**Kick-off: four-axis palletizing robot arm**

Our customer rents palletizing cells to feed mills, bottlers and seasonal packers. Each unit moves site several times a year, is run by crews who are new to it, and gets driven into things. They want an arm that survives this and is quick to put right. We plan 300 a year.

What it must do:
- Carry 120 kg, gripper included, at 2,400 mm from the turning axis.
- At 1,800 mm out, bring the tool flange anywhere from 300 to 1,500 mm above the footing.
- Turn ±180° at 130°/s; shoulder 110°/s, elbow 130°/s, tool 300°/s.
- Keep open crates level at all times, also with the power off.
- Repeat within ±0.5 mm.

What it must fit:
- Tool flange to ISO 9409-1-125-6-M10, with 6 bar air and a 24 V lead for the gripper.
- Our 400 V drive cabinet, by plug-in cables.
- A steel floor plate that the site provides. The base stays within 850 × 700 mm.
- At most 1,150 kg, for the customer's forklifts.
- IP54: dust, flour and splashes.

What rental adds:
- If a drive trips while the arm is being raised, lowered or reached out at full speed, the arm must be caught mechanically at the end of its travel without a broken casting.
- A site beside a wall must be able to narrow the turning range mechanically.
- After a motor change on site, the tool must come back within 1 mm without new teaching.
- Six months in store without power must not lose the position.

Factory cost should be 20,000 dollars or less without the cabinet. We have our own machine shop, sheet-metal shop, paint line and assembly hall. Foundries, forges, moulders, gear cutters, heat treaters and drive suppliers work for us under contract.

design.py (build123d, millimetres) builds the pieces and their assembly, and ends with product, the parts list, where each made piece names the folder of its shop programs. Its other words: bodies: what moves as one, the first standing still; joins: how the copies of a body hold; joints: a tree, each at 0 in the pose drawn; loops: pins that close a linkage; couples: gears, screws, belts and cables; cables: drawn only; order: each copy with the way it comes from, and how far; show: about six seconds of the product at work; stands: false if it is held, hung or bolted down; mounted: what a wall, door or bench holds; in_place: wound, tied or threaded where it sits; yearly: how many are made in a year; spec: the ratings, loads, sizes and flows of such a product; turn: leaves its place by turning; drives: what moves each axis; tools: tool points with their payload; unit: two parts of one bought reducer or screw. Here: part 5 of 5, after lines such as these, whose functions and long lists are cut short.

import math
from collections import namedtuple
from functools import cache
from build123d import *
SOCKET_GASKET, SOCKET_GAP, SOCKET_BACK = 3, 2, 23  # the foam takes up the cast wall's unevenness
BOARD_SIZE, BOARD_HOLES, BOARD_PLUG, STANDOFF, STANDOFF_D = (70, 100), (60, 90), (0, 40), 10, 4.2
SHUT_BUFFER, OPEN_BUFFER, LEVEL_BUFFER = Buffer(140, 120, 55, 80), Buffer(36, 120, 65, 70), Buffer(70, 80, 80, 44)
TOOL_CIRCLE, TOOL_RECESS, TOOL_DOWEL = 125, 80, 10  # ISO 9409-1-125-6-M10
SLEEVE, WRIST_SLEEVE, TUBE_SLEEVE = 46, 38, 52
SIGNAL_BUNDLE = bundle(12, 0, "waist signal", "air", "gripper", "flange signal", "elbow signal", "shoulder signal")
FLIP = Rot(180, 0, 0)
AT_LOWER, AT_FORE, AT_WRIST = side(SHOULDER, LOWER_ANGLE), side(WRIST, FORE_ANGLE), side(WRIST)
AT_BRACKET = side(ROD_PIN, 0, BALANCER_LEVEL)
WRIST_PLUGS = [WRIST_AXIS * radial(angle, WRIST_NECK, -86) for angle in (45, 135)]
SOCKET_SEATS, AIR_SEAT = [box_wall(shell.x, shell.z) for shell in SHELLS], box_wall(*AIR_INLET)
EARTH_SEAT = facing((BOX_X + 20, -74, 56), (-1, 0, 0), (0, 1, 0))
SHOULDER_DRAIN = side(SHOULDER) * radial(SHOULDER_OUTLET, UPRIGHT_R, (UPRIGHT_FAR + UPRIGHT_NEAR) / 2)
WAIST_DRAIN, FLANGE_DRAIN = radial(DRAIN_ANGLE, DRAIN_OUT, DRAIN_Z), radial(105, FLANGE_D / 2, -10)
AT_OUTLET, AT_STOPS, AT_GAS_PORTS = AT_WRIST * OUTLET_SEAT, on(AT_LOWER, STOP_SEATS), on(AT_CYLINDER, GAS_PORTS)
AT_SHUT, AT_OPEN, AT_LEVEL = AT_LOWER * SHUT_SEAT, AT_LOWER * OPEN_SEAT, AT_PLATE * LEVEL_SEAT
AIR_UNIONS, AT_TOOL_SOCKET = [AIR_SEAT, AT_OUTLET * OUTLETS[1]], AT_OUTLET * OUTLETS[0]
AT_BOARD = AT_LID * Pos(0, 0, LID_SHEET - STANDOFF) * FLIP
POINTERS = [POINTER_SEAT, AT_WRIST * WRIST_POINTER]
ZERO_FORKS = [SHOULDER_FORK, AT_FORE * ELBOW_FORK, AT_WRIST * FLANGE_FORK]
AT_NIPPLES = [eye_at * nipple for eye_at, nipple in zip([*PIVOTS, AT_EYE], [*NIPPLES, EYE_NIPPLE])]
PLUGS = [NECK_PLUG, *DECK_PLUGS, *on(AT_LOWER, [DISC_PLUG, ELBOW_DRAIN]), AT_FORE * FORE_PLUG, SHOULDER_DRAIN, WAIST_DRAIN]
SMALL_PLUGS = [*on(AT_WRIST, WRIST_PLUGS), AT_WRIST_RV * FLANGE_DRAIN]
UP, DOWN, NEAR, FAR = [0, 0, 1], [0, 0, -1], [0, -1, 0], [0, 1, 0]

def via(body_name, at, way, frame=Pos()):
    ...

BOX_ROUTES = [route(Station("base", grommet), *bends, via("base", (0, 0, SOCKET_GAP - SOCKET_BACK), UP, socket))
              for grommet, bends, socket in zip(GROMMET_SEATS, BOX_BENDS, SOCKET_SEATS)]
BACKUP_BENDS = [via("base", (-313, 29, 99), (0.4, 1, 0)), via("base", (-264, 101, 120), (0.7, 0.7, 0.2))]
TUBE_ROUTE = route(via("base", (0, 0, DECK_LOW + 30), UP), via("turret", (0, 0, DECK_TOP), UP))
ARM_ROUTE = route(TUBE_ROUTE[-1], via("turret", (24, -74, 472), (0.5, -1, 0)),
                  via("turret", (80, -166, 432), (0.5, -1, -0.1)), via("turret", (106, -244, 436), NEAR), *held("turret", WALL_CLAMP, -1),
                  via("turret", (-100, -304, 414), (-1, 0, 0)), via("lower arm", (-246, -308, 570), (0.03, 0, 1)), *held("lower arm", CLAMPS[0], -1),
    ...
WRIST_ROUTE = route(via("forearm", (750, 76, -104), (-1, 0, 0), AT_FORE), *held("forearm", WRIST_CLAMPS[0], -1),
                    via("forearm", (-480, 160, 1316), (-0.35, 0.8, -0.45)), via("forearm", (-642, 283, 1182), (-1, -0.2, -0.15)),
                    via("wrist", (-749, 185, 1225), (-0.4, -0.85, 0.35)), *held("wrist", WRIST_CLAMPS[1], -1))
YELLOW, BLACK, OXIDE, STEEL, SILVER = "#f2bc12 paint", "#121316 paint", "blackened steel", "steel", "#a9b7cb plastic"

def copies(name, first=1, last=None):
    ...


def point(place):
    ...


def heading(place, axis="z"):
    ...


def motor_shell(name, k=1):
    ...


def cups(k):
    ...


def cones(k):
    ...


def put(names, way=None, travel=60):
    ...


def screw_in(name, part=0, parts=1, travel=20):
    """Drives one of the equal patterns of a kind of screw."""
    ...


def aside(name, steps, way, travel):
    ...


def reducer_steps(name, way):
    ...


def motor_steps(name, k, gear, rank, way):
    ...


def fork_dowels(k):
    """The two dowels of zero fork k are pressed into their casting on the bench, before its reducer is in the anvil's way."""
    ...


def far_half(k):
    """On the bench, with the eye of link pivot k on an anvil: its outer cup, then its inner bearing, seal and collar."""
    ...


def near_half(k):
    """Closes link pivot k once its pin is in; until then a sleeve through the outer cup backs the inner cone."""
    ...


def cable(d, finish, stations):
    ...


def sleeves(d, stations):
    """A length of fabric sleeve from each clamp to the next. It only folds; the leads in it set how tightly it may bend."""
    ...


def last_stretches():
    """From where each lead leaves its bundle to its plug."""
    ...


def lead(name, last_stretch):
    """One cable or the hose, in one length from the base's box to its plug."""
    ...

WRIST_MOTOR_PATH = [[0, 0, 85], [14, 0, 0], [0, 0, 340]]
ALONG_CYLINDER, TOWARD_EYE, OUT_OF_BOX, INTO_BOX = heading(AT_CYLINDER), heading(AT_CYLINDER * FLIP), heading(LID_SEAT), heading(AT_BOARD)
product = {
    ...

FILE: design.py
    # The cabinet holds the four drives, the brake outputs and the two-channel stop circuit, which cuts the drives and drops the brakes.
    # Rails: motor phases, 400 V from the drives: waist and shoulder 21 A (52 A peak), elbow 17 A (41 A), flange 5.4 A (14 A);
    #   brakes, 24 V from the cabinet, 1 A each; encoders and thermistors, 5 V from the drives, 0.15 A each; backup, 3.6 V from the board's cell, 0.2 mA;
    #   gripper, 24 V from the cabinet, 2 A, and air at 6 bar.
    # Power socket, 46 A a pole: two poles for each phase of waist and shoulder (92 A), one for each of elbow and flange, two for earth: 20 of 21.
    # Signal socket: encoders 16 poles, brakes 8, thermistors 5, gripper 8; the shields end on its shell, and the backup joins behind it.
    # The harness has no joint on the way: each motor has its own power cable (4 x 4 mm2 with earth, the flange's 4 x 1.5) and its own shielded signal cable,
    #   from the sockets to its two keyed plugs: waist (drive 1), shoulder (2), elbow (3), flange (4). The gripper's hose and lead run with them to the wrist.
    # Earth also has its own screw in the base, on bare iron; turret, forearm and wrist are earthed by the frames of their motors, on unpainted seats.
    # The cabinet fuses the supply, and its drives trip on overload and on the thermistors. The robot works inside an interlocked fence.
    "cables": [
        cable(TUBE_SLEEVE, SILVER, TUBE_ROUTE),
        *sleeves(SLEEVE, ARM_ROUTE),
        *sleeves(WRIST_SLEEVE, WRIST_ROUTE),
        *(lead(name, last_stretch) for name, last_stretch in last_stretches().items()),
        cable(4, "green plastic", [via("base", (-23, 10, SOCKET_GAP - SOCKET_BACK), DOWN, SOCKET_SEATS[0]), via("base", (20, 0, 3.2), (-1, 0, 0), EARTH_SEAT)]),
        # Eight cores: each encoder's backup and its return. They end on the signal socket, among its leads.
        cable(5, "grey plastic", [via("base", (*BOARD_PLUG, 2), UP, AT_BOARD), *BACKUP_BENDS, via("base", SIGNAL_BUNDLE["air"], DOWN, BOX_ROUTES[1][-1].place * FLIP)]),
    ],
    "order": [
        put("Base-1"),
        put("Base O-ring-1", UP, 120),
        *aside("tube", [put("Cable tube-1"), put("Tube O-ring-1", DOWN)], UP, 150),
        *aside("waist", [
            *reducer_steps("Waist", UP),
            # Only the inner rings are pressed; the outer rings slide into their seats, and the wave washer takes up the stack.
            *aside("centre gear", [put("Waist input gear-1"), put(["Gear bearing outer-1", "Gear bearing inner-1"], DOWN), put("Centre gear-1", UP),
                                   screw_in("Centre gear screw"), put(["Gear bearing outer-2", "Gear bearing inner-2"], UP)], UP, 70),
            put("Bearing spring-1", UP),
            *aside("sealed turret", [put("Turret-1"), fork_dowels(1), put("Tube seal-1", DOWN, 120), put("Stop dog-1", DOWN), screw_in("Dog screw")], UP, 110),
            screw_in("Waist case screw")], UP, 220),
        screw_in("Waist output screw"),  # from below: the base is built up on a stand
        put("Tube liner-1", UP, 260),
        put(["Harness clamp-7", "Power insert-1"], DOWN, 170), put(["Harness clamp-8", "Signal insert-1"], DOWN, 110), screw_in("Base clamp screw"),
        put("Motor O-ring-1", UP), put("Motor O-ring-2", FAR), put("Output O-ring-1", NEAR), put("Wall grommet-1", FAR),
        *aside("waist motor", [put([*motor_shell("Main"), "Main motor rotor-1"]), put("Waist pinion-1", DOWN, 80), put("Pinion washer-1", DOWN),
                               screw_in("Pinion screw")], UP, 160),
        screw_in("Main motor screw", 0, 2),
        put(copies("Grease plug", 2, 3), UP), put("Grease plug-7", heading(SHOULDER_DRAIN)), put(["Harness clamp-6", "Deck insert-1"], UP), screw_in("Deck clamp screw"),
        put(copies("Dowel", 1, 2), UP, 20), put(copies("Dowel", 3, 4), [1, 0, 0], 20),
        put("Cylinder bracket-1", [1, 0, 0], 90), screw_in("Bracket screw"),
        *aside("lower arm", [put("Lower arm-1"), put("Plate stub-1", FAR, 160), *aside("shoulder reducer", reducer_steps("Shoulder", NEAR), FAR, 150),
                             screw_in("Shoulder case screw"), put("Grease plug-4", NEAR), put("Grease plug-5", heading(PLUGS[4])),
                             put([*copies("Core hole cap", 1, 2), "Output O-ring-2"], FAR),
                             put("Front buffer-1", heading(AT_STOPS[0])), screw_in("Stop screw", 0, 2),
                             put("Rear buffer-1", heading(AT_STOPS[1])), screw_in("Stop screw", 1, 2),
                             put("Closing buffer-1", heading(AT_SHUT)), screw_in("Block screw", 0, 3, SHUT_BUFFER.height),
                             put("Opening buffer-1", heading(AT_OPEN)), screw_in("Block screw", 1, 3, OPEN_BUFFER.height)], NEAR, 100),
        screw_in("Shoulder output screw"), screw_in("Shoulder inner screw"),
        *aside("shoulder motor", motor_steps("Main", 2, "Shoulder", 0, NEAR), FAR, 180),
        screw_in("Main motor screw", 1, 2),
        # The cylinder is pinned with its ports open, so that its rod slides by hand. It is charged last, through its valve, to 115 bar at 20 C in the pose
        {"group": "balancer", "steps": [
            put(["Cylinder barrel-1", "Cylinder rod-1"]), {"put": ["Cylinder gaiter-1"], "in_place": "opened"}, put("Gaiter clip-1", ALONG_CYLINDER, 320),
            put(["Rod bearing outer-1", "Rod bearing inner-1"], NEAR),
            *aside("eye", [put("Cylinder eye-1"), put("Eye spacer-1", NEAR, 90), put(["Eye bearing outer-1", "Eye bearing inner-1"], NEAR), put("Eye circlip-1", NEAR),
                           put("Grease nipple-5", TOWARD_EYE, 15)], TOWARD_EYE, 30),
            screw_in("Eye screw", travel=240)]},
        # The rod's eye goes level through the turret's window, and the cylinder is swung up into the arm's foot.
        {"put": ["@balancer"], "turn": {"at": point(AT_BRACKET), "axis": NEAR, "angle": 17}, "from": [-1, 0, 0], "travel": 900},
        put("Rod pin-1", FAR, 110), screw_in("Rod pin screw"), put("Crank pin-1", NEAR, 180), screw_in("Crank pin screw"),
        {"put": ["Charging valve-1", "Pressure gauge-1"], "path": [[0, 90, 0], [700, 0, 1100]]},
        *aside("forearm", [put("Forearm-1"), fork_dowels(2), *aside("elbow reducer", reducer_steps("Elbow", FAR), NEAR, 110), screw_in("Elbow case screw"),
                           put(["Motor O-ring-3", "Grease plug-6"], FAR),
                           *aside("elbow motor", motor_steps("Elbow", 1, "Elbow", 1, NEAR), FAR, 130), screw_in("Elbow motor screw"),
                           put("Elbow buffer-1", NEAR), screw_in("Buffer screw"), put("Core hole cap-3", FAR)], FAR, 60),
        screw_in("Elbow output screw"), screw_in("Elbow inner screw"),
        *aside("wrist", [put("Wrist housing-1"), put("Horn pin-1", FAR, 260), fork_dowels(3),
                         *aside("wrist reducer", reducer_steps("Wrist", UP), DOWN, 40), screw_in("Wrist case screw"),
                         *(put(f"Wrist plug-{k}", heading(AT_WRIST * at)) for k, at in enumerate(WRIST_PLUGS, 1)),
                         {"put": ["Wrist motor O-ring-1"], "path": WRIST_MOTOR_PATH},
                         {"group": "wrist motor", "steps": motor_steps("Wrist", 1, "Wrist", 2, DOWN)},
                         {"put": ["@wrist motor"], "path": WRIST_MOTOR_PATH}, screw_in("Wrist motor screw"),
                         *aside("flange", [put("Tool flange-1"), put("Flange O-ring-1", UP), put("Wrist plug-3", heading(SMALL_PLUGS[2]))], DOWN, 60),
                         screw_in("Flange screw"), put("Link seal-5", NEAR), put("Link seal-6", FAR)], [-1, 0, 0], 160),
        put("Wrist pin-1", NEAR, 190),
        *(step for k, way in enumerate((NEAR, FAR)) for step in (put(f"Link collar-{5 + k}", way), put([cups(5)[k], cones(5)[k]], way),
                                                                 put(f"Wrist shim-{1 + k}", way), put(("Wrist cover-1", "Clamp cover-1")[k], way),
                                                                 screw_in("Wrist cover screw", k, 2))),
        # The linkage is closed one pivot at a time: plate and links are hung by one end, then swung together and pinned.
        *aside("upper link", [put("Upper link-1"), *far_half(4)], NEAR, 60), *near_half(4),
        *aside("post", [put("Link post-1"), *far_half(1)], UP, 60), screw_in("Post screw"),
        *aside("rear link", [put("Rear link-1"), put("Link pin-1", FAR, 110)], FAR, 60), *near_half(1), put("Post cover-1", NEAR), screw_in("Post cover screw"),
        put("Hub collar-1", NEAR, 90),
        *aside("plate", [put("Triangular plate-1"), put("Hub bearing cup-1", NEAR), put(["Hub bearing cup-2", "Hub bearing cone-2"], FAR), put("Hub seal-1", FAR),
                         *far_half(2), *far_half(3), put("Level buffer-1", heading(AT_LEVEL)), screw_in("Block screw", 2, 3, LEVEL_BUFFER.height)], NEAR, 260),
        put("Hub bearing cone-1", NEAR), put("Locknut-1", NEAR), put("Elbow cover-1", NEAR), screw_in("Elbow cover screw"),
        put("Link pin-2", FAR, 110), *near_half(2),
        put("Link pin-3", FAR, 110), *near_half(3),
        *(put(f"Grease nipple-{k}", heading(at), 15) for k, at in enumerate(AT_NIPPLES[:-1], 1)),
        put([*copies("Clamp plate", 1, 2), "Clamp bracket-1"], NEAR), put("Clamp bracket-2", FAR), *(screw_in("Strap screw", k, 4) for k in range(4)),
        *(put([f"Harness clamp-{clamp}", f"Arm insert-{k}"], FAR if clamp == 4 else NEAR) for k, clamp in enumerate((5, 1, 2, 3, 4), 1)),
        *(put([f"Forearm clamp-{k}", f"Forearm insert-{k}"], FAR) for k in (1, 2)), put(copies("Guard spacer", 1, 2), NEAR),
        *(screw_in("Clamp screw", k, 4) for k in range(4)), screw_in("Forearm clamp screw"), put("Cable guard-1", NEAR), screw_in("Guard screw"),
        {"put": copies("Cable tie", 1, 2), "in_place": "tied"},
        put("Outlet bracket-1", FAR), screw_in("Outlet screw"), put(["Air union-2", "Gripper socket-1"], heading(AT_TOOL_SOCKET), 45),
        *(step for k, at in enumerate(POINTERS) for step in (put(f"Zero pointer-{k + 1}", heading(at), 15), screw_in("Pointer screw", k, 2))),
        *(step for k, at in enumerate(ZERO_FORKS) for step in (put(f"Zero fork-{k + 1}", heading(at), 15), screw_in("Fork screw", k, 3))),
        put("Grease plug-1", NEAR), put("Grease plug-8", heading(WAIST_DRAIN)), put("Air union-1", heading(AIR_SEAT), 40),
        put(["Power grommet-1", "Signal grommet-1", "Earth lug-1"], OUT_OF_BOX, 140), put("Toothed washer-1", OUT_OF_BOX), screw_in("Earth screw", travel=40),
        put(["Power gasket-1", "Socket gasket-1"], heading(AIR_SEAT), 20), put(["Power socket-1", "Signal socket-1"], heading(AIR_SEAT), 35), screw_in("Socket screw"),
        put("Lid gasket-1", OUT_OF_BOX),
        *aside("lid", [put("Box lid-1"), put(copies("Standoff", 1, 4), OUT_OF_BOX), put("Backup board-1", INTO_BOX), screw_in("Board screw")], OUT_OF_BOX, 60),
        screw_in("Lid screw"),
        *({"put": copies("Hold-down bolt", 1, 8)[k::2], "path": [[0, 0, 80], [0, way * 300, 0]]} for k, way in enumerate((-1, 1))),  # on site
    ],
    # One palletizing cycle: reach down to the conveyor, lift, swing and turn the load, set it on the pallet, return.
    "show": [
        {"move": {"shoulder": 68, "elbow": -26}, "seconds": 1.3},
        {"move": {"shoulder": 32, "elbow": -38}, "seconds": 0.9},
        {"move": {"waist": 90, "flange": 180}, "seconds": 1.2},
        {"move": {"shoulder": 82, "elbow": -66}, "seconds": 1},
        {"move": {"shoulder": 32, "elbow": -38}, "seconds": 0.9},
        {"move": {"waist": 0, "shoulder": 0, "elbow": 0, "flange": 0}, "seconds": 1.2},
    ],
    "stands": False,
    "mounted": ["Base-1", *copies("Hold-down bolt", 1, 8)],
    "spec": {"grams": 1000000, "volts": 400, "ip": 54, "mates": [["Tool flange-1", f"PCD {TOOL_CIRCLE}"]],
             "flows": [{"of": "air", "bar": 6, "in": point(AIR_UNIONS[0] * Pos(0, 0, 10)), "out": point(AIR_UNIONS[1] * Pos(0, 0, 10)), "bore": 6}]},
}
